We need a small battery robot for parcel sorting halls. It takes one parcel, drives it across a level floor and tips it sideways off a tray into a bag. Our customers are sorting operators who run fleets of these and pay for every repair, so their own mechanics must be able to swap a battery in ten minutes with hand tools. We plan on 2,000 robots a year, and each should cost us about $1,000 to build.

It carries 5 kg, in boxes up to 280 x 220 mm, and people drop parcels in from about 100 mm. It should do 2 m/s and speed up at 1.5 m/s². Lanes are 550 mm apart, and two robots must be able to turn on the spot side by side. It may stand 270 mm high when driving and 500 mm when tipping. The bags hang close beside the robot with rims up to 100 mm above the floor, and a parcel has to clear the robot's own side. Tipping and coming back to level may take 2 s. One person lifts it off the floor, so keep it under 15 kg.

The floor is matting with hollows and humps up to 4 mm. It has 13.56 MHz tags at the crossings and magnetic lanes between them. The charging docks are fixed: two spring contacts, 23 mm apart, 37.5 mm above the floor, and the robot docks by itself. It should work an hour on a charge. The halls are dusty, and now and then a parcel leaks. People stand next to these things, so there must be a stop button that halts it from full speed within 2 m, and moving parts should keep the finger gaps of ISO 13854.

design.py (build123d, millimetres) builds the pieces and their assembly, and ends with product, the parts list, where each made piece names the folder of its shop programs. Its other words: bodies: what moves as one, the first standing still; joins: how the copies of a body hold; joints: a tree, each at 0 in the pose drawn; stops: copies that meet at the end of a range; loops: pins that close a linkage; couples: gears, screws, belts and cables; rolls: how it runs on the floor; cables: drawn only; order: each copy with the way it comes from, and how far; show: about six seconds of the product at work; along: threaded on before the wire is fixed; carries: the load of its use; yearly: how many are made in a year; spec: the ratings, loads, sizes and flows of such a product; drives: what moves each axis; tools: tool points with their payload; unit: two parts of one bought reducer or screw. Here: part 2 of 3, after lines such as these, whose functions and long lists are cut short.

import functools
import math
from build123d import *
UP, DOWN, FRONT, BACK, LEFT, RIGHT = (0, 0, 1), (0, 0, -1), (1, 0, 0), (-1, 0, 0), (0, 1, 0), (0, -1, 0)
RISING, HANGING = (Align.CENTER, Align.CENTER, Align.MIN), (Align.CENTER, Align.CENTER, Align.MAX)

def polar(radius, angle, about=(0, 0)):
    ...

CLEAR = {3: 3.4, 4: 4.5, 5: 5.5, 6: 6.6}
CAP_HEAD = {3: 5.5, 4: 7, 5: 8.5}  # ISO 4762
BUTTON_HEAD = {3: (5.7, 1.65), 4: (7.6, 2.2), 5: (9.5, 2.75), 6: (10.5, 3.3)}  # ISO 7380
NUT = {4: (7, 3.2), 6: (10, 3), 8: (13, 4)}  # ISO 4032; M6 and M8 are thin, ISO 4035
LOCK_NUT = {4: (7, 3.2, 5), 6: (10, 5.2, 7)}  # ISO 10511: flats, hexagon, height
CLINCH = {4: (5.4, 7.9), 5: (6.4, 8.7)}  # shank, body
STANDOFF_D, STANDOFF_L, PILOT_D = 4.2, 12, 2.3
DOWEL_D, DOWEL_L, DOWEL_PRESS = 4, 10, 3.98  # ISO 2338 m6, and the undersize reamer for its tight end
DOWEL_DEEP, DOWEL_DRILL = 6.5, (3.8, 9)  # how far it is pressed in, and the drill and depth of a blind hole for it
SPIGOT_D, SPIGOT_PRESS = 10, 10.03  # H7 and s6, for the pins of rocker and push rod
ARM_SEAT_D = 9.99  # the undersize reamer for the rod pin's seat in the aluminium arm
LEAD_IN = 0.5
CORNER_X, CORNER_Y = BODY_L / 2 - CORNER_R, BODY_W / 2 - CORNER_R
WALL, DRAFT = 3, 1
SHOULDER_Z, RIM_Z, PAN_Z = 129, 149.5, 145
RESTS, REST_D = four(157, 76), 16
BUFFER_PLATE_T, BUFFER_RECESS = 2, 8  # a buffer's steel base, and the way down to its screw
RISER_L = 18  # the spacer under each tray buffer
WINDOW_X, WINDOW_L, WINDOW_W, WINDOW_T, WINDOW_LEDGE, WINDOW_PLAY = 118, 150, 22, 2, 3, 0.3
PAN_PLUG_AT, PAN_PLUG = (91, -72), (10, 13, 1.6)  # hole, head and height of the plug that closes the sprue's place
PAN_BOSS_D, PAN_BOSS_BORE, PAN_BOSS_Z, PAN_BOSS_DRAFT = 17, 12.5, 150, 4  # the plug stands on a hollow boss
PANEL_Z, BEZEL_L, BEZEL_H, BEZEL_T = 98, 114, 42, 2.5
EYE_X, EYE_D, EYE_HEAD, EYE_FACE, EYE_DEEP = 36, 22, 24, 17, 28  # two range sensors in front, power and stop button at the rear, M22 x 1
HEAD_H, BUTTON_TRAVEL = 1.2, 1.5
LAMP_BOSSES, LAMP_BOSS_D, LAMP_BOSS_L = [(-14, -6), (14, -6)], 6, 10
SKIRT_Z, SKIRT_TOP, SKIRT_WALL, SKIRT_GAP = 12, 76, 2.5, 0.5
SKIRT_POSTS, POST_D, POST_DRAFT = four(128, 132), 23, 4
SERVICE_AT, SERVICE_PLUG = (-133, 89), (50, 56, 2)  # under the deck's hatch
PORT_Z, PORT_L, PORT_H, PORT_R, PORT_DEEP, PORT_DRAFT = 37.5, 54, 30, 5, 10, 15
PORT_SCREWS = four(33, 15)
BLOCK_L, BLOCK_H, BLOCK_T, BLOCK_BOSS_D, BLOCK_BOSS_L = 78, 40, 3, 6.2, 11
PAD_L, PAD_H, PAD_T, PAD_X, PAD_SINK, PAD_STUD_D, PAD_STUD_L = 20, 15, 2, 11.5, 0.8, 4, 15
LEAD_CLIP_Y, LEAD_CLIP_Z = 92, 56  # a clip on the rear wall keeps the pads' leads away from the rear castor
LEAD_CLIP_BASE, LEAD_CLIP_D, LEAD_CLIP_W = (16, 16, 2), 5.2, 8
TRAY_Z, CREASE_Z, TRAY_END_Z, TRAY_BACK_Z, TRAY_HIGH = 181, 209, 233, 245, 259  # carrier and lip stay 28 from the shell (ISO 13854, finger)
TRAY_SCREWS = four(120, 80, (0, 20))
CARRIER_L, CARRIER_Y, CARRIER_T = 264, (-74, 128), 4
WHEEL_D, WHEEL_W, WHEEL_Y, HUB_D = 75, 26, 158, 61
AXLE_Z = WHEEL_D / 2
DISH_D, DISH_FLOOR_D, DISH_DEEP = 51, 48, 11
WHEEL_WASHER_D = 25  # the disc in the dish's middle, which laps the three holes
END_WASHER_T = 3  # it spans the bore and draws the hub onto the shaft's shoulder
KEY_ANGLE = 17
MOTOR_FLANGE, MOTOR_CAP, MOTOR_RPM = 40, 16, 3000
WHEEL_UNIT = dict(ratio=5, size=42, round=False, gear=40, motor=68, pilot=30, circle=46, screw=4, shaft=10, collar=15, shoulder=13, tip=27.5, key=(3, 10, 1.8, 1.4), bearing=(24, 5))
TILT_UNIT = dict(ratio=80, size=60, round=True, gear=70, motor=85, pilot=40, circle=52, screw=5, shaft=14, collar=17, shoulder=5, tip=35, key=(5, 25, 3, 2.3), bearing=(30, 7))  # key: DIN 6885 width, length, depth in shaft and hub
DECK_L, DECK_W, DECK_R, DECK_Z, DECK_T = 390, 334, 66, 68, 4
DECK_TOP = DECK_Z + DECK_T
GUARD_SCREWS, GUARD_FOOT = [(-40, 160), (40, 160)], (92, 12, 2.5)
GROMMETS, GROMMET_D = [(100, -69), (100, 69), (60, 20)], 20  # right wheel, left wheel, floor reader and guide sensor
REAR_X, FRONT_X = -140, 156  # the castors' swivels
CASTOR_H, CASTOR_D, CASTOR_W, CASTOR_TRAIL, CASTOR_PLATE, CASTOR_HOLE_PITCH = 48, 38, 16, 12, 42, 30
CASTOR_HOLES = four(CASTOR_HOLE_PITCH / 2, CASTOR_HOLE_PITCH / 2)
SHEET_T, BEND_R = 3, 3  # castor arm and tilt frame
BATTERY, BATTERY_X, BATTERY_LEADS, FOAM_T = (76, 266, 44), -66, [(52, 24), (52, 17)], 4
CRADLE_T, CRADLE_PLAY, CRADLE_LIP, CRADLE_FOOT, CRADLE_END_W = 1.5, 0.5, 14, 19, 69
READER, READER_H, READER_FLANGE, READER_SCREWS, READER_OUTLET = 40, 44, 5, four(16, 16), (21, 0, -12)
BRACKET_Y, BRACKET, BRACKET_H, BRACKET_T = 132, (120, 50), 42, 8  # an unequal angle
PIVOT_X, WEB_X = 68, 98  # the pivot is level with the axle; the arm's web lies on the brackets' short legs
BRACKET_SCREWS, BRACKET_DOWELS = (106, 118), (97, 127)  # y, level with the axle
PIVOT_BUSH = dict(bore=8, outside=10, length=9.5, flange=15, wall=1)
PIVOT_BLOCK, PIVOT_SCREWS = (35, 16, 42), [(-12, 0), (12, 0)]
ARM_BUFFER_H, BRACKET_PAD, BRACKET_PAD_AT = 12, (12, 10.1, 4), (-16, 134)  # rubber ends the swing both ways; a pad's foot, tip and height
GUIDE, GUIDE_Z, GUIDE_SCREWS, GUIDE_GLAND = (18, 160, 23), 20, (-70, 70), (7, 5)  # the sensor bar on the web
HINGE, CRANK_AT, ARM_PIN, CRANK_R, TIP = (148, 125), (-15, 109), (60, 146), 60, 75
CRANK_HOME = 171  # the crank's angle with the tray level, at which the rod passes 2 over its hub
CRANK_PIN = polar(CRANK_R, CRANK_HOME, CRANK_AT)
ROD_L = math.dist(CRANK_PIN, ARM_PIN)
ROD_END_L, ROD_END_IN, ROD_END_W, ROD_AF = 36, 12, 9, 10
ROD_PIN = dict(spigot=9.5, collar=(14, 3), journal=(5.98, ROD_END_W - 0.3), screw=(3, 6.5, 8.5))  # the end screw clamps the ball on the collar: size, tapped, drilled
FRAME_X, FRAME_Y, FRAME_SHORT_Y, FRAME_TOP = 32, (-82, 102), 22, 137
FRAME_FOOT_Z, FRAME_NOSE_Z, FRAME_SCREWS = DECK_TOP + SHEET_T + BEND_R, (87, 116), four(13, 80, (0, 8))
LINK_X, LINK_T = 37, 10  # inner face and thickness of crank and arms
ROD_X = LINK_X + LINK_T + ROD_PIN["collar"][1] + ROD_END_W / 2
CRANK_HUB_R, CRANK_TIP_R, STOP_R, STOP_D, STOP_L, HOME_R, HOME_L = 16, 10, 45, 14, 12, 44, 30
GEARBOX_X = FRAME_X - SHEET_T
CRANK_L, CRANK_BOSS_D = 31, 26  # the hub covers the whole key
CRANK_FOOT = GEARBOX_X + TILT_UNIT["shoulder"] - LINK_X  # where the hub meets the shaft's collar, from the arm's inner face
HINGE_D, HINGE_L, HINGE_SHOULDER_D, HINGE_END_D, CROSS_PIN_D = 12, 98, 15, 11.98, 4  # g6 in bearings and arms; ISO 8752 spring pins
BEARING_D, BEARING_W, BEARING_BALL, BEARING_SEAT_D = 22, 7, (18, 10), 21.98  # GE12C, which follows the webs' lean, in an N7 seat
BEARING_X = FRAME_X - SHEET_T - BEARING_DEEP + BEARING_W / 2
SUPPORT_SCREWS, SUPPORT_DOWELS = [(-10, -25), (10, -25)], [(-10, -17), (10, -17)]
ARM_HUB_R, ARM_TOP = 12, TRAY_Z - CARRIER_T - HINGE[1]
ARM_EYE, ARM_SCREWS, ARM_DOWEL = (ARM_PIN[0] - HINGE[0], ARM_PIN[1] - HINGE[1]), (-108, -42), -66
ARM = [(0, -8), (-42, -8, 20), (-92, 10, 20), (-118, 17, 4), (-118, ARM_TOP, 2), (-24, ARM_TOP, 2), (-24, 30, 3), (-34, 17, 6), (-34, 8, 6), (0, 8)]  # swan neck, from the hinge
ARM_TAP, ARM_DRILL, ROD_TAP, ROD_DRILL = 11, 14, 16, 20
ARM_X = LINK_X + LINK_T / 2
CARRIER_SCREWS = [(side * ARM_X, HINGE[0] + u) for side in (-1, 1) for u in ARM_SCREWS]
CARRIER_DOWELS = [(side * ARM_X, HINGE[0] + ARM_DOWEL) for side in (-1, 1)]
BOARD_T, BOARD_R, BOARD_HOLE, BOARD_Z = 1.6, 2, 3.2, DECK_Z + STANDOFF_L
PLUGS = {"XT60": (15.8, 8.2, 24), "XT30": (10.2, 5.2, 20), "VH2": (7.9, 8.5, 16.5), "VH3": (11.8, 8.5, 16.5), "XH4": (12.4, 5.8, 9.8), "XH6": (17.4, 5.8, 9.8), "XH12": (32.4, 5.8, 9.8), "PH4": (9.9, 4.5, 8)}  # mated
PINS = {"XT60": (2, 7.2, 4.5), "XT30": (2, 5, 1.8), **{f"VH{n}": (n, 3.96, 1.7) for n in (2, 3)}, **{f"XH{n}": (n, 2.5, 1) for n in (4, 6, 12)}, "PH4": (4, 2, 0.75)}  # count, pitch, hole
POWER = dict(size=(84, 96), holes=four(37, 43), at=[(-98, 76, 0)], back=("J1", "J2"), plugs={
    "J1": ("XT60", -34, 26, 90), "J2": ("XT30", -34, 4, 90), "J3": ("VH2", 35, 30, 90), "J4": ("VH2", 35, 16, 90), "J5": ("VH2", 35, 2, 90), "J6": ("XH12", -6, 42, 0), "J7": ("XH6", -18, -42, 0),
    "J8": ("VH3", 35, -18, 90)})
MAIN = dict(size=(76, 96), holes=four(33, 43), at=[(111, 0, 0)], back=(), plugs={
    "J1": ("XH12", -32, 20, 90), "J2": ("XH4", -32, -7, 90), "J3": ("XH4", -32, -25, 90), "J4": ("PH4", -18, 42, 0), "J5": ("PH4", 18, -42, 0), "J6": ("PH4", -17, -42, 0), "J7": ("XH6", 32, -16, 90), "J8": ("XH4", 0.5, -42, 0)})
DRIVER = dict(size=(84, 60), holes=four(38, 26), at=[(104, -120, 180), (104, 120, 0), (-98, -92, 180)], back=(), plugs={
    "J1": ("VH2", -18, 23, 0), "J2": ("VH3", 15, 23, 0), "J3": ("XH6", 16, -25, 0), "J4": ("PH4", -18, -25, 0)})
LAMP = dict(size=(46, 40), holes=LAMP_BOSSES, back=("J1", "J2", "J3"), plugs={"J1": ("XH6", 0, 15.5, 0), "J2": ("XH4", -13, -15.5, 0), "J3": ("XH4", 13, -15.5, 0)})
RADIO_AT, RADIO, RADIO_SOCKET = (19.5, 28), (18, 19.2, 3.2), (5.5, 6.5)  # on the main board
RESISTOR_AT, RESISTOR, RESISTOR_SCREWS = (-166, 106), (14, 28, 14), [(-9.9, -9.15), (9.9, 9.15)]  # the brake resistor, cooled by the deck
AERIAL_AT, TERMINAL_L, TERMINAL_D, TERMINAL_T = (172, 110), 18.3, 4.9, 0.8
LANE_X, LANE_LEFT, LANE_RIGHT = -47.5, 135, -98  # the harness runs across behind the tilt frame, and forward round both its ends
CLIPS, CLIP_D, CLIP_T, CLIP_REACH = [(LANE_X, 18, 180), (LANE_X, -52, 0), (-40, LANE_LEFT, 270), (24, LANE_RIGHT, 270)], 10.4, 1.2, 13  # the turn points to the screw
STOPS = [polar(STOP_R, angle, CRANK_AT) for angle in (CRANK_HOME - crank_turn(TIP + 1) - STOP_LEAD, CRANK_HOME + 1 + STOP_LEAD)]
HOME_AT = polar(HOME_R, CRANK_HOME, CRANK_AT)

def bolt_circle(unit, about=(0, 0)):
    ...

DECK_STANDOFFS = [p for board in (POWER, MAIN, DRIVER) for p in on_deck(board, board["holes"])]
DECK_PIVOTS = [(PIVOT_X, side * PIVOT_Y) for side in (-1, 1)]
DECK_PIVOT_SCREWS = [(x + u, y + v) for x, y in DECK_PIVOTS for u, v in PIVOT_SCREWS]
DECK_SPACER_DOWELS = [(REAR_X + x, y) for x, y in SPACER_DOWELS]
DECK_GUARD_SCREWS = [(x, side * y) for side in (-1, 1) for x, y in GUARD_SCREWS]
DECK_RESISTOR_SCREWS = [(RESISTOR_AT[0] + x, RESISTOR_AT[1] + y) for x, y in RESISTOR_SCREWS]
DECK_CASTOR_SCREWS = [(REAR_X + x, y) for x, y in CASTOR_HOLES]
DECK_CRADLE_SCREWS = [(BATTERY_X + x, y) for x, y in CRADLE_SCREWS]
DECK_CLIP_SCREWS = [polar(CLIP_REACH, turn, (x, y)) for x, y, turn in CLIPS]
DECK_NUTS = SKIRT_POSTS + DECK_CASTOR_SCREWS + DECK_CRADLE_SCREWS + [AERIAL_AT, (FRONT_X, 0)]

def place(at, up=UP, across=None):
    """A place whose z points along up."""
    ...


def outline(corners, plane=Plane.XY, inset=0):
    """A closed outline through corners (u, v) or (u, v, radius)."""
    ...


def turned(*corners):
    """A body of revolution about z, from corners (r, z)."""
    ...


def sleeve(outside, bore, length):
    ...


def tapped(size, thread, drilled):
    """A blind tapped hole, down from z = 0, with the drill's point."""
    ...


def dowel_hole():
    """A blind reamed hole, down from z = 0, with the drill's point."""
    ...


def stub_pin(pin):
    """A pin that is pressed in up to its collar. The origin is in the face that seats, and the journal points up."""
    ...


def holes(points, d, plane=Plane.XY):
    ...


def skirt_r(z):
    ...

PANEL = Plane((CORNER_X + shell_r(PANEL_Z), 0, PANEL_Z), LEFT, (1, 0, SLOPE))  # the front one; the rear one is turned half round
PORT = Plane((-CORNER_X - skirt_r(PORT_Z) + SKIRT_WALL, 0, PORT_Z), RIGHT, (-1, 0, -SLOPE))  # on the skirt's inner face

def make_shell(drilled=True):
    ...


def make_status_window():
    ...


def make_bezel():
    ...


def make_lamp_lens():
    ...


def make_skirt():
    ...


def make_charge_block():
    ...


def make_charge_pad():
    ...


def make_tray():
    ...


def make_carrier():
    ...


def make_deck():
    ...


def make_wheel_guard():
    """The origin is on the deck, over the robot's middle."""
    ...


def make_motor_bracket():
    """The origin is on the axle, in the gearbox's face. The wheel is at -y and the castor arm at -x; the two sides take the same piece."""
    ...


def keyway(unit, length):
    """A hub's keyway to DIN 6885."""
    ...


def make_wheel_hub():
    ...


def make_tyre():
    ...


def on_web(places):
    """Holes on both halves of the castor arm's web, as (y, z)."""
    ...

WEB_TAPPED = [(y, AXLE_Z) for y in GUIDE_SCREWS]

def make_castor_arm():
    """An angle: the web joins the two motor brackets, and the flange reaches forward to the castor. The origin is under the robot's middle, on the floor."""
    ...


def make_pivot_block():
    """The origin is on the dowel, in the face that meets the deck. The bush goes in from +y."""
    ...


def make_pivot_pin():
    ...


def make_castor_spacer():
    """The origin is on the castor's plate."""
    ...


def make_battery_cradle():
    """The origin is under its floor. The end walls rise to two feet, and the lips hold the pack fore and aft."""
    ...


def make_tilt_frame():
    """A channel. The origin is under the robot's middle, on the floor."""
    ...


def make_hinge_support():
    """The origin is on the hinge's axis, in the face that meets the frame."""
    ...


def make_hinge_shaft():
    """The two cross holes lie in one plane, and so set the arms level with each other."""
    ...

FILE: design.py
def arm_outline():
    with BuildSketch() as sketch:
        add(outline(ARM))
        Circle(ARM_HUB_R)
    return sketch.sketch


def make_hinge_arm():
    """The origin is on the hinge's axis. Both arms have the seat for a rod pin; the front one uses it."""
    with BuildPart() as arm:
        extrude(arm_outline(), LINK_T, dir=UP)
        for at, d in (((0, 0), HINGE_D), (ARM_EYE, ARM_SEAT_D)):
            with Locations((*at, LINK_T)):
                CounterSinkHole(d / 2, d / 2 + LEAD_IN, counter_sink_angle=90)
        extrude(holes([(0, LINK_T / 2)], CROSS_PIN_D, Plane.XZ), ARM_HUB_R + 1, both=True, mode=Mode.SUBTRACT)
        with Locations([place((u, ARM_TOP, LINK_T / 2), LEFT) for u in ARM_SCREWS]):
            add(tapped(5, ARM_TAP, ARM_DRILL), mode=Mode.SUBTRACT)
        with Locations(place((ARM_DOWEL, ARM_TOP, LINK_T / 2), LEFT)):
            add(dowel_hole(), mode=Mode.SUBTRACT)
    return arm.part


def crank_outline():
    flank = 90 + math.degrees(math.asin((CRANK_HUB_R - CRANK_TIP_R) / CRANK_R))
    hub, tip = [polar(CRANK_HUB_R, a) for a in (-flank, 0, flank)], [polar(CRANK_TIP_R, a, (-CRANK_R, 0)) for a in (flank, 180, -flank)]
    with BuildSketch() as sketch:
        with BuildLine():
            ThreePointArc(hub)
            Line(hub[2], tip[0])
            ThreePointArc(tip)
            Line(tip[2], hub[0])
        make_face()
    return sketch.sketch


def make_crank():
    """The origin is on the axis, in the arm's inner face. The hub reaches from the collar of the gearbox's shaft to just past its tip."""
    bore = TILT_UNIT["shaft"] / 2
    with BuildPart() as crank:
        extrude(crank_outline(), LINK_T, dir=UP)
        extrude(holes([(0, 0)], CRANK_BOSS_D, Plane.XY.offset(CRANK_FOOT)), CRANK_L)
        with Locations(place((0, 0, CRANK_FOOT), DOWN)):
            CounterSinkHole(bore, bore + LEAD_IN, counter_sink_angle=90)
        add(keyway(TILT_UNIT, 2 * CRANK_L), mode=Mode.SUBTRACT)
        with Locations((-CRANK_R, 0, LINK_T)):
            CounterSinkHole(SPIGOT_D / 2, SPIGOT_D / 2 + LEAD_IN, counter_sink_angle=90)
    return crank.part


def make_rod_pin():
    return stub_pin(ROD_PIN)


ROD_START = ROD_END_L - ROD_END_IN  # from a ball's centre to the rod's end
ROD_BODY = round(ROD_L - 2 * ROD_START)


def make_push_rod():
    with BuildPart() as rod:
        with BuildSketch():
            RegularPolygon(ROD_AF / 2, 6, major_radius=False)
        extrude(amount=ROD_BODY / 2, both=True)
        with Locations(place((0, 0, ROD_BODY / 2)), place((0, 0, -ROD_BODY / 2), DOWN)):
            add(tapped(6, ROD_TAP, ROD_DRILL), mode=Mode.SUBTRACT)
    return rod.part


# ---------------------------------------------------------------- boards

def bare_board(board):
    with BuildPart() as plate:
        with BuildSketch():
            RectangleRounded(*board["size"], BOARD_R)
        extrude(amount=BOARD_T)
        with BuildSketch():
            with Locations(board["holes"]):
                Circle(BOARD_HOLE / 2)
            for kind, x, y, turn in board["plugs"].values():
                count, pitch, d = PINS[kind]
                with Locations(Location((x, y), turn)), GridLocations(pitch, 0, count, 1):
                    Circle(d / 2)
        extrude(amount=BOARD_T, mode=Mode.SUBTRACT)
    return plate.part


def make_power_board():
    return bare_board(POWER)


def make_main_board():
    return bare_board(MAIN)


def make_servo_driver():
    return bare_board(DRIVER)


def make_lamp_board():
    return bare_board(LAMP)


# ---------------------------------------------------------------- bought units

def flanged(size, corner):
    """A square section with its corners cut off."""
    a, b = size / 2, size / 2 - corner
    return [(a, -b), (a, b), (b, a), (-b, a), (-a, b), (-a, -b), (-b, -a), (b, -a)]


def motor_outlets(unit):
    """Where the phase lead and the encoder lead leave, along the gearmotor's axis."""
    rear = -unit["gear"] - unit["motor"]
    return rear + MOTOR_CAP + 8, rear + MOTOR_CAP / 2


def make_gearbox(unit):
    """A gearmotor's origin is in its mounting face, and its shaft points along +z."""
    size, length, (seat, wide) = unit["size"], unit["gear"], unit["bearing"]
    with BuildPart() as box:
        if unit["round"]:
            Cylinder(size / 2, length, align=HANGING)
            chamfer(box.edges().filter_by(GeomType.CIRCLE), 1)
        else:
            extrude(outline(flanged(size, 2.5)), length, dir=DOWN)
        pilot = unit["pilot"] / 2 - 0.01
        add(turned((0, 0), (pilot, 0), (pilot, 2), (pilot - LEAD_IN, 2.5), (0, 2.5)))
        inner, ring = -2 * wide - 3, size / 2 - 6
        add(turned((0, 2.5), (seat / 2 - 1, 2.5), (seat / 2 - 1, 1.5), (seat / 2, 1.5), (seat / 2, inner), (ring, inner), (ring, 8 - length), (4.5, 8 - length), (4.5, -length), (0, -length)), mode=Mode.SUBTRACT)
        extrude(holes(bolt_circle(unit), unit["screw"]), -11, mode=Mode.SUBTRACT)
    return box.part


def make_gearbox_bearing(unit):
    return sleeve(unit["bearing"][0], unit["collar"], unit["bearing"][1])


def make_gearbox_output(unit):
    r, collar, tip, carrier = unit["shaft"] / 2, unit["collar"] / 2 - 0.02, unit["tip"], unit["size"] / 2 - 7
    inner, back = -2 * unit["bearing"][1] - 3.2, 9 - unit["gear"]
    width, length, deep, _ = unit["key"]
    with BuildPart() as output:
        add(turned((0, tip), (r - LEAD_IN, tip), (r, tip - LEAD_IN), (r, unit["shoulder"]), (collar, unit["shoulder"]), (collar, inner), (carrier, inner), (carrier, back), (4.5, back), (4.5, back + 10), (0, back + 10)))
        with BuildSketch(Plane.YZ.offset(r - deep)):
            with Locations((0, (tip + unit["shoulder"]) / 2)):
                SlotOverall(length, width, rotation=90)
        extrude(amount=deep, mode=Mode.SUBTRACT)
        extrude(holes([(0, 0)], unit["screw"], Plane.XY.offset(tip)), -2.5 * unit["screw"], mode=Mode.SUBTRACT)
    return output.part


def make_motor(unit):
    """The stator in its case, with the gland of the phase lead."""
    front, length = -unit["gear"], unit["motor"] - MOTOR_CAP
    with BuildPart() as motor:
        extrude(outline(flanged(MOTOR_FLANGE, 2.5), Plane.XY.offset(front)), 5, dir=DOWN)
        extrude(outline(flanged(MOTOR_FLANGE, 13.5), Plane.XY.offset(front)), length, dir=DOWN)
        with Locations([(x, y, front - 5) for x, y in bolt_circle(WHEEL_UNIT)]):
            Cylinder(3.2, 4, align=HANGING)
        extrude(holes([(0, motor_outlets(unit)[0])], 9, Plane.YZ), MOTOR_FLANGE / 2 + 4)
        add(turned((0, front), (4.03, front), (4.03, front - 8), (10, front - 8), (10, front - length + 6), (4.03, front - length + 6), (4.03, front - length), (0, front - length)), mode=Mode.SUBTRACT)
    return motor.part


def make_encoder(unit):
    """The rear cap, with the encoder inside and the gland of its lead."""
    front = MOTOR_CAP - unit["gear"] - unit["motor"]
    with BuildPart() as cap:
        extrude(outline(flanged(MOTOR_FLANGE, 13.5), Plane.XY.offset(front)), MOTOR_CAP, dir=DOWN)
        chamfer(cap.edges().group_by(Axis.Z)[0], 1.5)
        extrude(holes([(0, motor_outlets(unit)[1])], 8, Plane.YZ), MOTOR_FLANGE / 2 + 4)
        extrude(holes([(0, 0)], 14, Plane.XY.offset(front)), -7, mode=Mode.SUBTRACT)
    return cap.part


def make_rotor(unit):
    front, rear = -unit["gear"], MOTOR_CAP - unit["gear"] - unit["motor"]
    return turned((0, front + 18), (4, front + 18), (4, front - 8.2), (9.5, front - 8.2), (9.5, rear + 6.2), (4, rear + 6.2), (4, rear - 2), (5, rear - 2), (5, rear - 5), (0, rear - 5))


def make_key(unit):
    width, length, _, _ = unit["key"]
    with BuildPart() as key:
        with BuildSketch():
            SlotOverall(length, width)
        extrude(amount=width)
    return key.part


CASTOR_AXLE = (-CASTOR_TRAIL, CASTOR_D / 2 - CASTOR_H)


def make_castor_plate():
    with BuildPart() as plate:
        with BuildSketch():
            RectangleRounded(CASTOR_PLATE, CASTOR_PLATE, 4)
        extrude(amount=-2)
        add(turned((0, -2), (14, -2), (13, -5), (4, -5), (4, -7.6), (6, -7.6), (6, -8.6), (0, -8.6)))
        extrude(holes(CASTOR_HOLES, 4.3), -2, mode=Mode.SUBTRACT)
    return plate.part


def make_castor_fork():
    (x, z), inside = CASTOR_AXLE, CASTOR_W / 2 + 0.5
    with BuildPart() as fork:
        add(turned((4.04, -5.05), (13, -5.05), (14, -7.5), (4.04, -7.5)))
        for side in (-1, 1):
            extrude(outline([(9, -7), (-9, -7), (x - 6, z - 2, 5), (x + 4, z - 8, 5), (9, -12)], Plane.XZ.offset(side * inside)), 1.5, dir=(0, -side, 0))
        extrude(holes([(x, z)], 5, Plane.XZ), inside + 2.5, both=True)
    return fork.part


def make_castor_wheel():
    r, half = CASTOR_D / 2, CASTOR_W / 2
    return turned((2.53, -half - 0.3), (5, -half - 0.3), (5, 2 - half), (r - 6, 2 - half), (r - 5, -half), (r, -half, 3), (r, half, 3), (r - 5, half), (r - 6, half - 2), (5, half - 2), (5, half + 0.3), (2.53, half + 0.3))


def make_battery():
    with BuildPart() as pack:
        Box(*BATTERY, align=RISING)
        fillet(pack.edges(), 3)
    return pack.part


def make_battery_foam():
    with BuildPart() as foam:
        Box(BATTERY[0] - 16, BATTERY[1] - 26, FOAM_T, align=RISING)
    return foam.part


def make_reader():
    """It hangs from z = 0. The coil in its lower end reads the tags in the mat."""
    with BuildPart() as reader:
        with BuildSketch():
            RectangleRounded(READER, READER, 4)
        extrude(amount=-READER_FLANGE)
        add(turned((0, -READER_FLANGE), (17, -READER_FLANGE), (17, -READER_H, 2), (0, -READER_H)))
        extrude(holes([READER_OUTLET[1:]], 7, Plane.YZ), READER_OUTLET[0])
        extrude(holes(READER_SCREWS, CLEAR[3]), -READER_FLANGE, mode=Mode.SUBTRACT)
    return reader.part


def make_guide_sensor():
    """A row of Hall sensors across the robot, which finds the magnetic lanes in the mat. The origin is on its gland, in the face that meets the web."""
    with BuildPart() as bar:
        with Locations((0, 0, GUIDE_Z - AXLE_Z)):
            Box(*GUIDE, align=(Align.MIN, Align.CENTER, Align.MIN))
        fillet(bar.edges().filter_by(Axis.Y), 1.5)
        extrude(holes([(0, 0)], GUIDE_GLAND[0], Plane.YZ), -GUIDE_GLAND[1])
        extrude(holes([(y, 0) for y in GUIDE_SCREWS], CLEAR[4], Plane.YZ), GUIDE[0], mode=Mode.SUBTRACT)
    return bar.part


def make_brake_resistor():
    """It lies along y on two diagonal feet, and its lead leaves at +y."""
    width, length, height = RESISTOR
    with BuildPart() as resistor:
        Box(*RESISTOR, align=RISING)
        chamfer(resistor.edges().filter_by(Axis.Y).group_by(Axis.Z)[-1], 3)
        with Locations(RESISTOR_SCREWS):
            Box(8, 8, 2, align=RISING)
        extrude(holes([(0, height / 2)], width / 2, Plane.XZ), -length / 2 - 3)
        extrude(holes(RESISTOR_SCREWS, 3.2), 2, mode=Mode.SUBTRACT)
    return resistor.part


def make_pivot_bush():
    """Its flange lies on z = 0."""
    bore, outside, flange, wall = PIVOT_BUSH["bore"] / 2, PIVOT_BUSH["outside"] / 2, PIVOT_BUSH["flange"] / 2, PIVOT_BUSH["wall"]
    foot = wall - PIVOT_BUSH["length"]
    return turned((bore, foot), (outside - 0.2, foot), (outside, foot + 0.6), (outside, 0), (flange, 0), (flange, wall), (bore, wall, 0.9))


def make_bearing_outer_ring():
    with BuildPart() as ring:
        Cylinder(BEARING_D / 2, BEARING_W)
        Sphere(BEARING_BALL[0] / 2 + 0.02, mode=Mode.SUBTRACT)
    return ring.part


def make_bearing_inner_ring():
    with BuildPart() as ring:
        Sphere(BEARING_BALL[0] / 2)
        Cylinder(BEARING_D / 2, BEARING_BALL[1], mode=Mode.INTERSECT)
        Hole(HINGE_D / 2)
    return ring.part


def rubber_stop(foot, tip, height):
    """It hangs from z = 0 by its glue."""
    return turned((0, -height), (tip / 2, -height), (foot / 2, 0), (0, 0))


def hole_plug(hole, head, tall, panel):
    """Its head lies on z = 0, and the barbs of its fingers catch behind the panel."""
    r, deep = hole / 2 - 0.05, 9.5
    with BuildPart() as plug:
        add(turned((0, tall), (head / 4, tall), (head / 2, 0.4 * tall), (head / 2, 0), (r, 0), (r, -panel), (r + 0.4, -panel), (r + 0.4, -panel - 0.6), (r - 0.5, -deep), (r - 1.1, -deep), (r - 1.1, 0), (0, 0)))
        with Locations((0, 0, -0.8)), PolarLocations(r, round(hole / 4) + 1):
            Box(5, 1.5, deep, align=HANGING, mode=Mode.SUBTRACT)
    return plug.part


def panel_barrel(d, head, high, thread, deep, face, sunk):
    """A sensor or a push button's body for a round hole: its head lies on z = 0, and its face is sunk into the head."""
    r = d / 2
    return turned((0, high - sunk), (face / 2, high - sunk), (face / 2, high), (head / 2 - 0.5, high), (head / 2, high - 0.5), (head / 2, 0), (r, 0), (r, -thread), (r - 1, -thread), (r - 1, -deep), (0, -deep))


def button_cap(face, high):
    return turned((0, high), (face / 2 - 0.1, high, 0.3), (face / 2 - 0.1, high - 2.5), (0, high - 2.5))


def make_home_switch():
    """Its sensing face is at z = 0."""
    return turned((0, 0), (3.8, 0), (4, -0.2), (4, -26), (3, -26), (3, -HOME_L), (0, -HOME_L))


def make_radio():
    """A module with a shielding can and a coaxial socket."""
    length, width, height = RADIO
    with BuildPart() as radio:
        Box(length, width, 0.8, align=RISING)
        with Locations((0, -2.5)):
            Box(length - 2, width - 7, height, align=RISING)
        with Locations(RADIO_SOCKET):
            Cylinder(1.5, height, align=RISING)
    return radio.part


def make_aerial():
    return turned((0, -6), (2, -6), (2, 0), (7, 0), (7, 9), (4.5, 12), (3.5, 50, 2), (0, 50))


PILLAR_L, PILLAR_THREAD = PAN_Z - WALL - DECK_TOP, 12


def make_pillar():
    with BuildPart() as pillar:
        with BuildSketch():
            RegularPolygon(NUT[4][0] / 2, 6, major_radius=False)
        extrude(amount=PILLAR_L)
        with Locations(place((0, 0, PILLAR_L)), place((0, 0, 0), DOWN)):
            add(tapped(4, PILLAR_THREAD, PILLAR_THREAD + 2), mode=Mode.SUBTRACT)
    return pillar.part


def make_buffer(height):
    """The rubber is bonded to a steel base that stands on z = 0. A key reaches down its middle to the screw, which bears on the steel alone."""
    return turned((BUFFER_RECESS / 2, BUFFER_PLATE_T), (REST_D / 2, BUFFER_PLATE_T), (REST_D / 2, height, 1), (BUFFER_RECESS / 2, height))


def make_buffer_plate():
    return sleeve(REST_D, 4.3, BUFFER_PLATE_T)


def make_plug(kind):
    # A socket that stands on z = 0, in one piece with the lead's keyed plug
    (length, width, height), (count, pitch, hole) = PLUGS[kind], PINS[kind]
    with BuildPart() as plug:
        Box(length, width, 0.65 * height, align=RISING)
        Box(length - 1.4, width - 1.6, height, align=RISING)
        with Locations((0, 0.4 - width / 2, 0.65 * height)):
            Box(length / 3, 0.8, 0.25 * height, align=RISING)  # the key
        with GridLocations(pitch, 0, count, 1):
            Cylinder(hole / 2 - 0.15, BOARD_T + 1.5, align=HANGING)
    return plug.part


def make_ring_terminal():
    with BuildPart() as terminal:
        with BuildSketch():
            Circle(4.25)
            Rectangle(9, 4, align=(Align.MIN, Align.CENTER))
            Circle(2.15, mode=Mode.SUBTRACT)
        extrude(amount=TERMINAL_T)
        extrude(holes([(0, TERMINAL_D / 2)], TERMINAL_D, Plane.YZ.offset(TERMINAL_L)), -10.5)
    return terminal.part


def make_grommet():
    """A snap bushing: the barbs on its fingers pass the deck and catch under it."""
    r = GROMMET_D / 2 - 0.05
    with BuildPart() as bushing:
        add(turned((r - 1, -2), (r - 0.4, -2), (r + 0.4, -0.3), (r + 0.4, 0), (r, 0), (r, DECK_T), (r + 1.6, DECK_T), (r + 1.6, DECK_T + 1.4, 0.5), (r - 1, DECK_T + 1.4, 0.8)))
        with Locations((0, 0, DECK_T)), PolarLocations(r, 8):
            Box(4, 1.5, 2 * DECK_T, align=HANGING, mode=Mode.SUBTRACT)
    return bushing.part


CLIP_Z = CLIP_D / 2 + CLIP_T  # the bundle's middle above the deck


def make_cable_clip():
    with BuildPart() as clip:
        with BuildSketch(Plane.XZ):
            with Locations((0, CLIP_Z)):
                Circle(CLIP_Z)
            Rectangle(CLIP_REACH + 5, 2 * CLIP_T, align=Align.MIN)
            with Locations((0, CLIP_Z)):
                Circle(CLIP_D / 2, mode=Mode.SUBTRACT)
        extrude(amount=5, both=True)
        extrude(holes([(CLIP_REACH, 0)], 4.4), 2 * CLIP_T, mode=Mode.SUBTRACT)
    return clip.part


LEAD_CLIP_H = LEAD_CLIP_BASE[2] + LEAD_CLIP_D / 2  # the leads' middle off the wall


def make_lead_clip():
    """It sticks on z = 0, and the leads run along x."""
    with BuildPart() as clip:
        Box(*LEAD_CLIP_BASE, align=RISING)
        extrude(holes([(0, LEAD_CLIP_H)], LEAD_CLIP_D + 2 * CLIP_T, Plane.YZ), LEAD_CLIP_W / 2, both=True)
        extrude(holes([(0, LEAD_CLIP_H)], LEAD_CLIP_D, Plane.YZ), LEAD_CLIP_W / 2, both=True, mode=Mode.SUBTRACT)
    return clip.part


def make_rod_end():
    """The ball's bore runs along y, and the stud points down."""
    with BuildPart() as eye:
        extrude(holes([(0, 0)], 20, Plane.XZ), 6.75 / 2, both=True)
        fillet(eye.edges().filter_by(GeomType.CIRCLE), 1)
        add(turned((0, -8), (3.3, -8), (3.3, -11), (3, -14), (3, 0.6 - ROD_END_L), (2.4, -ROD_END_L), (0, -ROD_END_L)))
        Sphere(6.38, mode=Mode.SUBTRACT)
    return eye.part


def make_rod_end_ball():
    with BuildPart() as ball:
        Sphere(6.35)
        Box(14, ROD_END_W, 14, mode=Mode.INTERSECT)
        extrude(holes([(0, 0)], 6, Plane.XZ), ROD_END_W, both=True, mode=Mode.SUBTRACT)
    return ball.part


# ---------------------------------------------------------------- fasteners

def socket_screw(d, length, head, key, top):
    with BuildPart() as screw:
        add(turned(*head, (d / 2, 0), (d / 2, 0.12 * d - length), (0.38 * d, -length), (0, -length)))
        with BuildSketch(Plane.XY.offset(top)):
            RegularPolygon(key / 2, 6, major_radius=False)
        extrude(amount=-0.4 * d, mode=Mode.SUBTRACT)
    return screw.part


@functools.cache
def cap_screw(d, length):
    r = CAP_HEAD[d] / 2
    return socket_screw(d, length, [(0, d), (r - 0.08 * d, d), (r, 0.9 * d), (r, 0)], {3: 2.5, 4: 3, 5: 4}[d], d)


@functools.cache
def button_screw(d, length):
    r, high = BUTTON_HEAD[d][0] / 2, BUTTON_HEAD[d][1]
    return socket_screw(d, length, [(0, high), (0.4 * r, high), (0.9 * r, 0.4 * high), (r, 0.15 * high), (r, 0)], {3: 2, 4: 2.5, 5: 3, 6: 4}[d], high)


def tapping_screw(length):
    with BuildPart() as screw:
        add(turned((0, 2.4), (1.8, 2.4), (2.75, 1.4), (2.75, 0), (1.45, 0), (1.45, 2.3 - length), (0.3, -length), (0, -length)))
        with Locations((0, 0, 2.4)), PolarLocations(0, 2, angular_range=180):
            Box(3, 0.7, 1.4, align=HANGING, mode=Mode.SUBTRACT)
    return screw.part


def hexagon(flats, height, bore):
    with BuildPart() as nut:
        with BuildSketch():
            RegularPolygon(flats / 2, 6, major_radius=False)
            Circle(bore / 2, mode=Mode.SUBTRACT)
        extrude(amount=height)
    return nut.part


def lock_nut(d):
    flats, body, height = LOCK_NUT[d]
    with BuildPart() as nut:
        add(hexagon(flats, body, d))
        add(turned((d / 2, body), (0.47 * flats, body), (0.4 * flats, height), (d / 2, height)))
    return nut.part


def clinch_nut(d):
    shank, body = CLINCH[d]
    return turned((d / 2, -0.9), (shank / 2, -0.9), (shank / 2, 0), (body / 2, 0), (body / 2, 2), (d / 2, 2))


def dowel():
    r = DOWEL_D / 2
    return turned((0, 0), (r - 0.4, 0), (r, 0.4), (r, DOWEL_L - 0.4), (r - 0.4, DOWEL_L), (0, DOWEL_L))


def spring_pin(d, length):
    """ISO 8752, heavy duty. It runs down from z = 0, and its slot faces -y."""
    wall = d / 5
    with BuildPart() as pin:
        Cylinder(d / 2, length, align=HANGING)
        chamfer(pin.edges().filter_by(GeomType.CIRCLE), 0.75, wall / 2)
        Cylinder(d / 2 - wall, length, align=HANGING, mode=Mode.SUBTRACT)
        with Locations((0, -d / 2)):
            Box(0.12 * d, d, length, align=HANGING, mode=Mode.SUBTRACT)
    return pin.part


# ---------------------------------------------------------------- places

AXLES = [place((0, side * BRACKET_Y, AXLE_Z), (0, side, 0)) for side in (-1, 1)]  # right, left; in the gearbox's face
WHEELS = [axle * Pos(0, 0, WHEEL_Y - BRACKET_Y) * Rot(0, 0, KEY_ANGLE) for axle in AXLES]
BRACKETS = [Pos(0, -BRACKET_Y, AXLE_Z) * Rot(0, 180, 0), Pos(0, BRACKET_Y, AXLE_Z) * Rot(0, 0, 180)]
PIVOT_BLOCKS = [Pos(x, y, DECK_Z) * Rot(0, 0, turn) for (x, y), turn in zip(DECK_PIVOTS, (180, 0))]
GUIDE_AT = Pos(WEB_X + SHEET_T, 0, AXLE_Z)
TILT_FACE = place((GEARBOX_X, *CRANK_AT), FRONT)
TILT_MOTOR = TILT_FACE * Rot(0, 0, 180)  # its leads leave to the right
TILT_SHAFT = TILT_FACE * Rot(0, 0, CRANK_HOME - 180)  # its key lies opposite the crank's arm
CRANK = TILT_SHAFT * Pos(0, 0, LINK_X - GEARBOX_X)
HOME = place((LINK_X - 0.8, *HOME_AT), FRONT)
SUPPORTS = [place((side * (FRAME_X - SHEET_T), *HINGE), (side, 0, 0), (0, side, 0)) for side in (-1, 1)]
ARMS = [place((x, *HINGE), FRONT) for x in (-LINK_X - LINK_T, LINK_X)]
ROD_WAY = Vector(0, ARM_PIN[0] - CRANK_PIN[0], ARM_PIN[1] - CRANK_PIN[1]).normalized()
ROD = place(Vector(ROD_X, *CRANK_PIN) + ROD_WAY * ROD_L / 2, tuple(ROD_WAY), tuple(ROD_WAY.cross(Vector(FRONT))))
ROD_ENDS = [ROD * Rot(0, 180, 0), ROD]  # at the crank, at the arm
CASTORS = [Pos(x, 0, CASTOR_H) for x in (REAR_X, FRONT_X)]
ARM_BUFFER_AT = place((FRONT_X, 0, DECK_Z), DOWN)
PANELS = [Rot(0, 0, turn) * PANEL.location for turn in (0, 180)]  # front, rear
EYES = [panel * Pos(x, 0, BEZEL_T) for panel in PANELS for x in (-EYE_X, EYE_X)]  # two sensors, the power button, the stop button
LAMP_BOARDS = [panel * Pos(0, 0, -LAMP_BOSS_L - BOARD_T) for panel in PANELS]
PADS = [PORT.location * Pos(x, 0, PAD_T - PORT_DEEP - PAD_SINK) * Rot(0, 180, 0) for x in (-PAD_X, PAD_X)]

PAD_NUTS = [pad * Pos(0, 0, PAD_T + BLOCK_T - PAD_SINK) * Rot(0, 0, 90) for pad in PADS]
TERMINALS = [nut * Pos(0, 0, NUT[4][1]) for nut in PAD_NUTS]  # between two nuts, so that no plastic lies in the contact's clamp
LEAD_CLIP_AT = place((-CORNER_X - skirt_r(LEAD_CLIP_Z) + SKIRT_WALL, LEAD_CLIP_Y, LEAD_CLIP_Z), tuple(-PORT.z_dir))
BATTERY_AT = Pos(BATTERY_X, 0, DECK_Z - FOAM_T - BATTERY[2])
BOARDS = {name: (board, Pos(x, y, BOARD_Z) * Rot(0, 0, turn)) for board, names in ((POWER, ["Power board-1"]), (MAIN, ["Main board-1"]), (DRIVER, ["Servo driver-1", "Servo driver-2", "Servo driver-3"])) for name, (x, y, turn) in zip(names, board["at"])}
BOARDS |= {f"Lamp board-{k + 1}": (LAMP, at) for k, at in enumerate(LAMP_BOARDS)}
RADIO_PLACE = BOARDS["Main board-1"][1] * Pos(*RADIO_AT, BOARD_T)
# Each connector by its board and reference
SOCKETS = {(name, ref): (kind, at * (Pos(x, y) * Rot(180, 0, 0) if ref in board["back"] else Pos(x, y, BOARD_T)) * Rot(0, 0, turn)) for name, (board, at) in BOARDS.items() for ref, (kind, x, y, turn) in board["plugs"].items()}


def at_each(piece, places):
    return [at * piece for at in places]


def from_above(piece, points, z):
    return [Pos(x, y, z) * piece for x, y in points]


def from_below(piece, points, z):
    return [place((x, y, z), DOWN) * piece for x, y in points]


def on_each(piece, places, points, z=0, turn=0):
    return [at * Pos(x, y, z) * Rot(turn, 0, 0) * piece for at in places for x, y in points]


def plugs(kind):
    return at_each(make_plug(kind), [at for k, at in SOCKETS.values() if k == kind])


def key_on(unit):
    return place((unit["shaft"] / 2 - unit["key"][2], 0, (unit["tip"] + unit["shoulder"]) / 2), FRONT, UP)


def bearing_seats(unit):
    return [Pos(0, 0, 1.5 - unit["bearing"][1]), Pos(0, 0, -2 * unit["bearing"][1] - 3)]


MIDDLE = [(0, 0)]

if __name__ == "__main__":
    keyed = [axle * Rot(0, 0, KEY_ANGLE) for axle in AXLES]
    dish = WHEEL_W / 2 - DISH_DEEP
    ball = Pos(0, 0, ROD_L / 2)
    joints = [place((LINK_X + LINK_T, *at), FRONT) for at in (CRANK_PIN, ARM_PIN)]
    clamped = ROD_PIN["collar"][1] + ROD_END_W
    stops = [place((FRAME_X, *at), FRONT) for at in STOPS]
    bearings = [place((side * BEARING_X, *HINGE), FRONT) for side in (-1, 1)]
    web, crank_face = [place((WEB_X, 0, 0), FRONT)], CRANK * Pos(0, 0, CRANK_FOOT + CRANK_L)
    assembly = Compound(children=[
        Pos(0, 0, DECK_Z) * make_deck(),  # Deck-1
        *from_above(clinch_nut(4), DECK_NUTS, DECK_TOP),  # Deck nut
        *from_below(clinch_nut(5), FRAME_SCREWS, DECK_Z),  # Frame nut
        *from_above(clinch_nut(5), DECK_PIVOT_SCREWS, DECK_TOP),  # Pivot nut
        *from_above(sleeve(STANDOFF_D, 3, STANDOFF_L), DECK_STANDOFFS, DECK_Z),  # Standoff
        *from_above(make_grommet(), GROMMETS, DECK_Z),  # Grommet
        *at_each(make_wheel_guard(), [Pos(0, 0, DECK_TOP) * Rot(0, 0, turn) for turn in (180, 0)]),  # Wheel guard
        *from_above(button_screw(4, 8), DECK_GUARD_SCREWS, DECK_TOP + GUARD_FOOT[2]),  # Guard screw
        *at_each(make_motor_bracket(), BRACKETS),  # Motor bracket
        *on_each(dowel(), web, on_web(BRACKET_DOWELS), -DOWEL_DEEP),  # Bracket dowel
        *on_each(cap_screw(5, 12), web, on_web(BRACKET_SCREWS), SHEET_T),  # Bracket screw
        *at_each(make_motor(WHEEL_UNIT), AXLES),  # Wheel motor
        *at_each(make_encoder(WHEEL_UNIT), AXLES),  # Wheel encoder
        *at_each(make_rotor(WHEEL_UNIT), AXLES),  # Wheel rotor
        *at_each(make_gearbox(WHEEL_UNIT), AXLES),  # Wheel gearbox
        *at_each(make_gearbox_bearing(WHEEL_UNIT), [axle * seat for axle in AXLES for seat in bearing_seats(WHEEL_UNIT)]),  # Wheel gearbox bearing
        *at_each(make_gearbox_output(WHEEL_UNIT), keyed),  # Wheel gearbox output
        *on_each(button_screw(4, 16), AXLES, bolt_circle(WHEEL_UNIT), BRACKET_T),  # Wheel gearbox screw
        *at_each(make_key(WHEEL_UNIT), [axle * key_on(WHEEL_UNIT) for axle in keyed]),  # Wheel key
        *at_each(make_wheel_hub(), WHEELS),  # Wheel hub
        *at_each(make_tyre(), WHEELS),  # Tyre
        *on_each(sleeve(WHEEL_WASHER_D, 4.3, END_WASHER_T), WHEELS, MIDDLE, dish),  # Wheel washer
        *on_each(button_screw(4, 12), WHEELS, MIDDLE, dish + END_WASHER_T),  # Wheel screw
        *at_each(make_castor_plate(), CASTORS),  # Castor plate
        *at_each(make_castor_fork(), CASTORS),  # Castor fork
        *at_each(make_castor_wheel(), [at * place((CASTOR_AXLE[0], 0, CASTOR_AXLE[1]), LEFT) for at in CASTORS]),  # Castor wheel
        CASTORS[0] * make_castor_spacer(),  # Castor spacer-1
        *from_above(dowel(), DECK_SPACER_DOWELS, DECK_Z - DOWEL_DEEP),  # Spacer dowel
        *from_below(cap_screw(4, 30), DECK_CASTOR_SCREWS, CASTOR_H - 2),  # Rear castor screw
        *on_each(cap_screw(4, 12), CASTORS[1:], CASTOR_HOLES, -2, 180),  # Front castor screw
        *on_each(lock_nut(4), CASTORS[1:], CASTOR_HOLES, SHEET_T),  # Castor nut
        make_castor_arm(),  # Castor arm-1
        *at_each(make_pivot_pin(), [at * place((-PIVOT_X, 0, 0), LEFT) for at in BRACKETS]),  # Pivot pin
        *at_each(make_pivot_block(), PIVOT_BLOCKS),  # Pivot block
        *at_each(make_pivot_bush(), [at * place((0, PIVOT_BLOCK[1] / 2, AXLE_Z - DECK_Z), LEFT) for at in PIVOT_BLOCKS]),  # Pivot bush
        *from_above(dowel(), DECK_PIVOTS, DECK_Z - DOWEL_DEEP),  # Pivot dowel
        *from_below(cap_screw(5, 50), DECK_PIVOT_SCREWS, DECK_Z - PIVOT_BLOCK[2]),  # Pivot screw
        ARM_BUFFER_AT * make_buffer(ARM_BUFFER_H),  # Arm buffer-1
        ARM_BUFFER_AT * make_buffer_plate(),  # Arm buffer plate-1
        ARM_BUFFER_AT * Pos(0, 0, BUFFER_PLATE_T) * cap_screw(4, 10),  # Buffer screw-1
        *from_above(rubber_stop(*BRACKET_PAD), [(BRACKET_PAD_AT[0], side * BRACKET_PAD_AT[1]) for side in (-1, 1)], DECK_Z),  # Bracket pad
        GUIDE_AT * make_guide_sensor(),  # Guide sensor-1
        *on_each(cap_screw(4, 25), web, WEB_TAPPED, SHEET_T + GUIDE[0]),  # Sensor screw
        Pos(0, 0, DECK_Z) * make_reader(),  # Floor reader-1
        *from_below(cap_screw(3, 8), READER_SCREWS, DECK_Z - READER_FLANGE),  # Reader screw
        BATTERY_AT * make_battery(),  # Battery-1
        BATTERY_AT * Pos(0, 0, BATTERY[2]) * make_battery_foam(),  # Battery foam-1
        BATTERY_AT * Pos(0, 0, -CRADLE_T) * make_battery_cradle(),  # Battery cradle-1
        *from_below(button_screw(4, 8), DECK_CRADLE_SCREWS, DECK_Z - CRADLE_T),  # Cradle screw
        make_tilt_frame(),  # Tilt frame-1
        *from_above(cap_screw(5, 10), FRAME_SCREWS, DECK_TOP + SHEET_T),  # Frame screw
        TILT_MOTOR * make_motor(TILT_UNIT),  # Tilt motor-1
        TILT_MOTOR * make_encoder(TILT_UNIT),  # Tilt encoder-1
        TILT_MOTOR * make_rotor(TILT_UNIT),  # Tilt rotor-1
        TILT_FACE * make_gearbox(TILT_UNIT),  # Tilt gearbox-1
        *at_each(make_gearbox_bearing(TILT_UNIT), [TILT_FACE * seat for seat in bearing_seats(TILT_UNIT)]),  # Tilt gearbox bearing
        TILT_SHAFT * make_gearbox_output(TILT_UNIT),  # Tilt gearbox output-1
        *on_each(button_screw(5, 12), [TILT_FACE], bolt_circle(TILT_UNIT), SHEET_T),  # Tilt gearbox screw
        TILT_SHAFT * key_on(TILT_UNIT) * make_key(TILT_UNIT),  # Crank key-1
        CRANK * make_crank(),  # Crank-1
        crank_face * sleeve(20, 5.3, END_WASHER_T),  # Crank washer-1
        crank_face * Pos(0, 0, END_WASHER_T) * button_screw(5, 12),  # Crank screw-1
        *at_each(sleeve(STOP_D, 6.2, STOP_L), stops),  # Crank stop
        *on_each(button_screw(6, 25), stops, MIDDLE, STOP_L),  # Stop screw
        *on_each(lock_nut(6), stops, MIDDLE, -SHEET_T, 180),  # Stop nut
        HOME * make_home_switch(),  # Home switch-1
        *at_each(hexagon(*NUT[8], 8), [place((FRAME_X - SHEET_T, *HOME_AT), BACK), place((FRAME_X, *HOME_AT), FRONT)]),  # Switch nut
        *at_each(make_hinge_support(), SUPPORTS),  # Hinge support
        *on_each(dowel(), SUPPORTS, SUPPORT_DOWELS, SHEET_T - DOWEL_L),  # Support dowel
        *on_each(button_screw(5, 12), SUPPORTS, SUPPORT_SCREWS, SHEET_T),  # Support screw
        *at_each(make_bearing_outer_ring(), bearings),  # Hinge bearing outer ring
        *at_each(make_bearing_inner_ring(), bearings),  # Hinge bearing inner ring
        bearings[1] * Pos(0, 0, BEARING_BALL[1] / 2) * sleeve(16, HINGE_D + 0.2, LINK_X - BEARING_X - BEARING_BALL[1] / 2),  # Hinge spacer-1
        place((0, *HINGE), FRONT) * make_hinge_shaft(),  # Hinge shaft-1
        *at_each(make_hinge_arm(), ARMS),  # Hinge arm
        *from_above(spring_pin(CROSS_PIN_D, 2 * ARM_HUB_R), [(side * ARM_X, HINGE[0]) for side in (-1, 1)], HINGE[1] + ARM_HUB_R),  # Arm pin
        *from_above(dowel(), CARRIER_DOWELS, TRAY_Z - CARRIER_T - DOWEL_DEEP),  # Carrier dowel
        ROD * make_push_rod(),  # Push rod-1
        *at_each(make_rod_end(), [end * ball for end in ROD_ENDS]),  # Rod end
        *at_each(make_rod_end_ball(), [end * ball for end in ROD_ENDS]),  # Rod end ball
        *on_each(hexagon(*NUT[6], 6), ROD_ENDS, MIDDLE, ROD_BODY / 2),  # Rod nut
        *at_each(make_rod_pin(), joints),  # Rod pin
        *on_each(sleeve(9, 3.2, 0.8), joints, MIDDLE, clamped),  # Rod washer
        *on_each(button_screw(3, 6), joints, MIDDLE, clamped + 0.8),  # Rod screw
        Pos(0, 0, TRAY_Z - CARRIER_T) * make_carrier(),  # Carrier-1
        *from_below(clinch_nut(4), TRAY_SCREWS, TRAY_Z - CARRIER_T),  # Carrier nut
        *from_above(button_screw(5, 12), CARRIER_SCREWS, TRAY_Z),  # Carrier screw
        make_tray(),  # Tray-1
        *from_above(button_screw(4, 10), TRAY_SCREWS, TRAY_Z + WALL),  # Tray screw
        BOARDS["Power board-1"][1] * make_power_board(),  # Power board-1
        BOARDS["Main board-1"][1] * make_main_board(),  # Main board-1
        RADIO_PLACE * make_radio(),  # Radio module-1
        *at_each(make_servo_driver(), [at for board, at in BOARDS.values() if board is DRIVER]),  # Servo driver
        *from_above(cap_screw(3, 8), DECK_STANDOFFS, BOARD_Z + BOARD_T),  # Board screw
        *plugs("XT60"),  # Connector XT60
        *plugs("XT30"),  # Connector XT30
        *plugs("VH2"),  # Connector VH2
        *plugs("VH3"),  # Connector VH3
        *plugs("XH4"),  # Connector XH4
        *plugs("XH6"),  # Connector XH6
        *plugs("XH12"),  # Connector XH12
        *plugs("PH4"),  # Connector PH4
        Pos(*RESISTOR_AT, DECK_TOP) * make_brake_resistor(),  # Brake resistor-1
        *from_above(cap_screw(3, 8), DECK_RESISTOR_SCREWS, DECK_TOP + 2),  # Resistor screw
        Pos(*AERIAL_AT, DECK_TOP + 2) * make_aerial(),  # Aerial-1
        *at_each(make_cable_clip(), [Pos(x, y, DECK_TOP) * Rot(0, 0, turn) for x, y, turn in CLIPS]),  # Cable clip
        *from_above(sleeve(9, 4.3, 0.8), DECK_CLIP_SCREWS, DECK_TOP + 2 * CLIP_T),  # Clip washer
        *from_above(button_screw(4, 8), DECK_CLIP_SCREWS, DECK_TOP + 2 * CLIP_T + 0.8),  # Clip screw
        make_skirt(),  # Skirt-1
        *from_below(button_screw(4, 10), SKIRT_POSTS, DECK_Z - WALL),  # Skirt screw
        place((*SERVICE_AT, SKIRT_Z), DOWN) * hole_plug(*SERVICE_PLUG, SKIRT_WALL),  # Service plug-1
        PORT.location * make_charge_block(),  # Charge block-1
        *on_each(tapping_screw(13), [PORT.location], PORT_SCREWS, SKIRT_WALL),  # Block screw
        *at_each(make_charge_pad(), PADS),  # Charge pad
        *at_each(turned((0, 0), (2, 0), (2, PAD_STUD_L - 0.5), (1.55, PAD_STUD_L), (0, PAD_STUD_L)), PADS),  # Pad stud
        *at_each(hexagon(*NUT[4], 4), PAD_NUTS),  # Pad nut
        *at_each(make_ring_terminal(), TERMINALS),  # Ring terminal
        *on_each(lock_nut(4), TERMINALS, MIDDLE, TERMINAL_T),  # Terminal nut
        LEAD_CLIP_AT * make_lead_clip(),  # Lead clip-1
        make_shell(),  # Shell-1
        *from_above(make_pillar(), RESTS, DECK_TOP),  # Pillar
        *from_below(cap_screw(4, 12), RESTS, DECK_Z),  # Pillar screw
        *from_above(sleeve(REST_D, 4.3, RISER_L), RESTS, PAN_Z),  # Buffer riser
        *from_above(make_buffer(TRAY_Z - PAN_Z - RISER_L), RESTS, PAN_Z + RISER_L),  # Tray buffer
        *from_above(make_buffer_plate(), RESTS, PAN_Z + RISER_L),  # Tray buffer plate
        *from_above(cap_screw(4, 30), RESTS, PAN_Z + RISER_L + BUFFER_PLATE_T),  # Shell screw
        Pos(WINDOW_X, 0, PAN_Z - WINDOW_T) * make_status_window(),  # Status window-1
        Pos(*PAN_PLUG_AT, PAN_BOSS_Z) * hole_plug(*PAN_PLUG, WALL),  # Pan plug-1
        *at_each(make_bezel(), PANELS),  # Bezel
        *at_each(panel_barrel(EYE_D, EYE_HEAD, HEAD_H, 16, EYE_DEEP, EYE_FACE, 0.6), EYES[:2]),  # Range sensor
        EYES[2] * panel_barrel(EYE_D, EYE_HEAD, HEAD_H, 16, EYE_DEEP, EYE_FACE, 2.6 + BUTTON_TRAVEL),  # Power button-1
        EYES[2] * button_cap(EYE_FACE, HEAD_H),  # Power button cap-1
        EYES[3] * panel_barrel(EYE_D, EYE_HEAD, HEAD_H, 16, EYE_DEEP, EYE_FACE, 2.6 + BUTTON_TRAVEL),  # Stop button-1
        EYES[3] * button_cap(EYE_FACE, HEAD_H),  # Stop button cap-1
        *on_each(hexagon(25, 3, EYE_D), EYES, MIDDLE, -BEZEL_T - WALL - 3),  # Panel nut
        *at_each(make_lamp_lens(), PANELS),  # Lamp lens
        *at_each(make_lamp_board(), LAMP_BOARDS),  # Lamp board
        *on_each(tapping_screw(9.5), LAMP_BOARDS, LAMP_BOSSES, 0, 180),  # Lamp screw
    ])


# ---------------------------------------------------------------- harness

def lead(d, finish, *corners, rocking=0):
    """A cable along straight runs, with a bend of a little over three diameters' radius at each corner. So many of its first points ride on the rocker."""
    radius, points = 3.05 * d, [Vector(c) for c in corners]
    ways = [(b - a).normalized() for a, b in zip(points, points[1:])]
    through = [(points[0], ways[0])]
    for corner, before, after in zip(points[1:], ways, ways[1:]):
        half = math.radians(before.get_angle(after)) / 2
        middle = corner + (after - before).normalized() * radius * (1 / math.cos(half) - 1)
        through += [(corner - before * radius * math.tan(half), before), (middle, (before + after).normalized()), (corner + after * radius * math.tan(half), after)]
    through.append((points[-1], ways[-1]))
    return {"d": d, "finish": finish, "through": [["castor arm" if k < rocking else "frame", list(at), list(way)] for k, (at, way) in enumerate(through)]}


def outlet(at, run):
    """Where a lead leaves along z, and the first corner."""
    return [at.position, (at * Pos(0, 0, run)).position]


def out_of(board, ref, run, aside=0):
    kind, at = SOCKETS[board, ref]
    return outlet(at * Pos(aside, 0, PLUGS[kind][2]), run)


def into(*socket):
    return out_of(*socket)[::-1]


def gland(motor, unit, which, run):
    return outlet(motor * place((MOTOR_FLANGE / 2 + 4, 0, motor_outlets(unit)[which]), FRONT), run)


def riser(x, y, start, end):
    return [(x, y, start), (x, y, end)]


RED, DARK, GREY = "red rubber", "black rubber", "grey rubber"
PB, MB, RIGHT_DRIVER, LEFT_DRIVER, TILT_DRIVER = list(BOARDS)[:5]
LANE_Z, LOW, HIGH, SIDE = DECK_TOP + CLIP_Z, 104, 114, 2.55  # the runs in the clips, over the signal plugs and over the power plugs
(RIGHT_X, RIGHT_Y), (LEFT_X, LEFT_Y), (READER_X, READER_Y) = GROMMETS
OVER_X, OVER_Z = PIVOT_X - 2, 59  # the rise over the castor arm
BATTERY_OUTLETS = [BATTERY_AT * place((-BATTERY[0] / 2, y, z), BACK) for y, z in BATTERY_LEADS]
PAD_OUTLETS = [terminal * place((TERMINAL_L, 0, TERMINAL_D / 2), FRONT) for terminal in TERMINALS]
RED_X, DARK_X = [(LEAD_CLIP_AT * Pos(0, 0, LEAD_CLIP_H + side * LEAD_CLIP_D / 4)).position.X for side in (-1, 1)]  # the pads' leads in their clip
CLIP_IN_Y, CLIP_OUT_Y = LEAD_CLIP_Y - 18, LEAD_CLIP_Y + 18
CABLES = [
    # Battery and charging pads to the back of the power board. The pads' loop, between clip and plug, lets the skirt down by 100 before it is unplugged.
    lead(3, RED, *outlet(BATTERY_OUTLETS[0], 14), *into(PB, "J1", 12, 3.6)),
    lead(3, DARK, *outlet(BATTERY_OUTLETS[1], 14), *into(PB, "J1", 19, -3.6)),
    lead(2.5, RED, *outlet(PAD_OUTLETS[0], 9), (RED_X, CLIP_IN_Y, LEAD_CLIP_Z), *riser(RED_X, CLIP_OUT_Y, LEAD_CLIP_Z, 26), *into(PB, "J2", 34, 2.5)),
    lead(2.5, DARK, *outlet(PAD_OUTLETS[1], 8), (-174, 14, 64), (DARK_X, CLIP_IN_Y, LEAD_CLIP_Z), *riser(DARK_X, CLIP_OUT_Y, LEAD_CLIP_Z, 29), *into(PB, "J2", 31, -2.5)),
    # Drive supply to the three drivers, the brake resistor, and the link to the main board
    lead(5, DARK, *out_of(PB, "J3", 16), *riser(-63, LANE_LEFT + SIDE, HIGH, LANE_Z), *riser(54, LANE_LEFT + SIDE, LANE_Z, HIGH), *into(LEFT_DRIVER, "J1", 16)),
    lead(5, DARK, *out_of(PB, "J4", 16), *riser(LANE_X + SIDE, 66, HIGH, LANE_Z), (LANE_X + SIDE, LANE_RIGHT - SIDE, LANE_Z), *riser(56, LANE_RIGHT - SIDE, LANE_Z, HIGH + 7), *into(RIGHT_DRIVER, "J1", 23)),
    lead(5, DARK, *out_of(PB, "J5", 16), *riser(LANE_X - SIDE, 50, HIGH, LANE_Z), *riser(LANE_X - SIDE, -92, LANE_Z, HIGH), *into(TILT_DRIVER, "J1", 16)),
    lead(4, DARK, *outlet(Pos(*RESISTOR_AT, DECK_TOP) * place((0, RESISTOR[1] / 2 + 3, RESISTOR[2] / 2), LEFT), 13), (RESISTOR_AT[0], 136, HIGH + 8), *into(PB, "J8", 24)),
    lead(5, GREY, *out_of(PB, "J6", 19), *riser(-76, LANE_LEFT - SIDE, HIGH - 4, LANE_Z), (46, LANE_LEFT - SIDE, LANE_Z), *riser(46, 52, LANE_Z, HIGH - 4), *into(MB, "J1", 19)),
    # Phases and encoders. The wheels' leads leave near the rocker's pivot, and an S-bend gives them its 3 of travel.
    lead(5, DARK, *gland(AXLES[0], WHEEL_UNIT, 0, 10), (OVER_X, -60, OVER_Z), *riser(RIGHT_X + 1, RIGHT_Y - 4, OVER_Z, HIGH), *into(RIGHT_DRIVER, "J2", 16), rocking=4),
    lead(4, GREY, *gland(AXLES[0], WHEEL_UNIT, 1, 10), (OVER_X, -46, OVER_Z), *riser(RIGHT_X - 1, RIGHT_Y + 4, OVER_Z, LOW), *into(RIGHT_DRIVER, "J3", 13), rocking=4),
    lead(5, DARK, *gland(AXLES[1], WHEEL_UNIT, 0, 10), (OVER_X, 60, OVER_Z), *riser(LEFT_X - 1, LEFT_Y + 4, OVER_Z, HIGH), *into(LEFT_DRIVER, "J2", 16), rocking=4),
    lead(4, GREY, *gland(AXLES[1], WHEEL_UNIT, 1, 10), (OVER_X, 46, OVER_Z), *riser(LEFT_X + 3, LEFT_Y - 3, OVER_Z, LOW), *into(LEFT_DRIVER, "J3", 13), rocking=4),
    lead(5, DARK, *gland(TILT_MOTOR, TILT_UNIT, 0, 8), (-102, -70, HIGH + 6), *into(TILT_DRIVER, "J2", 22)),
    lead(4, GREY, *gland(TILT_MOTOR, TILT_UNIT, 1, 14), *into(TILT_DRIVER, "J3", 13)),
    # CAN to the drivers
    lead(3.5, GREY, *out_of(MB, "J4", 15), *into(LEFT_DRIVER, "J4", 15)),
    lead(3.5, GREY, *out_of(MB, "J5", 15), *into(RIGHT_DRIVER, "J4", 15)),
    lead(3.5, GREY, *out_of(MB, "J6", 15), *riser(76, -73, LOW, LANE_Z - 2), (50, -73, LANE_Z - 2), (50, LANE_RIGHT + 2, LANE_Z - 2), *riser(-28, LANE_RIGHT + 2, LANE_Z - 2, LOW), *into(TILT_DRIVER, "J4", 15)),
    # Floor reader, guide sensor, home switch and aerial
    lead(3.5, GREY, *outlet(Pos(0, 0, DECK_Z) * place(READER_OUTLET, FRONT), 12), *riser(READER_X - 3, READER_Y - 3, DECK_Z + READER_OUTLET[2], LOW), *into(MB, "J2", 13)),
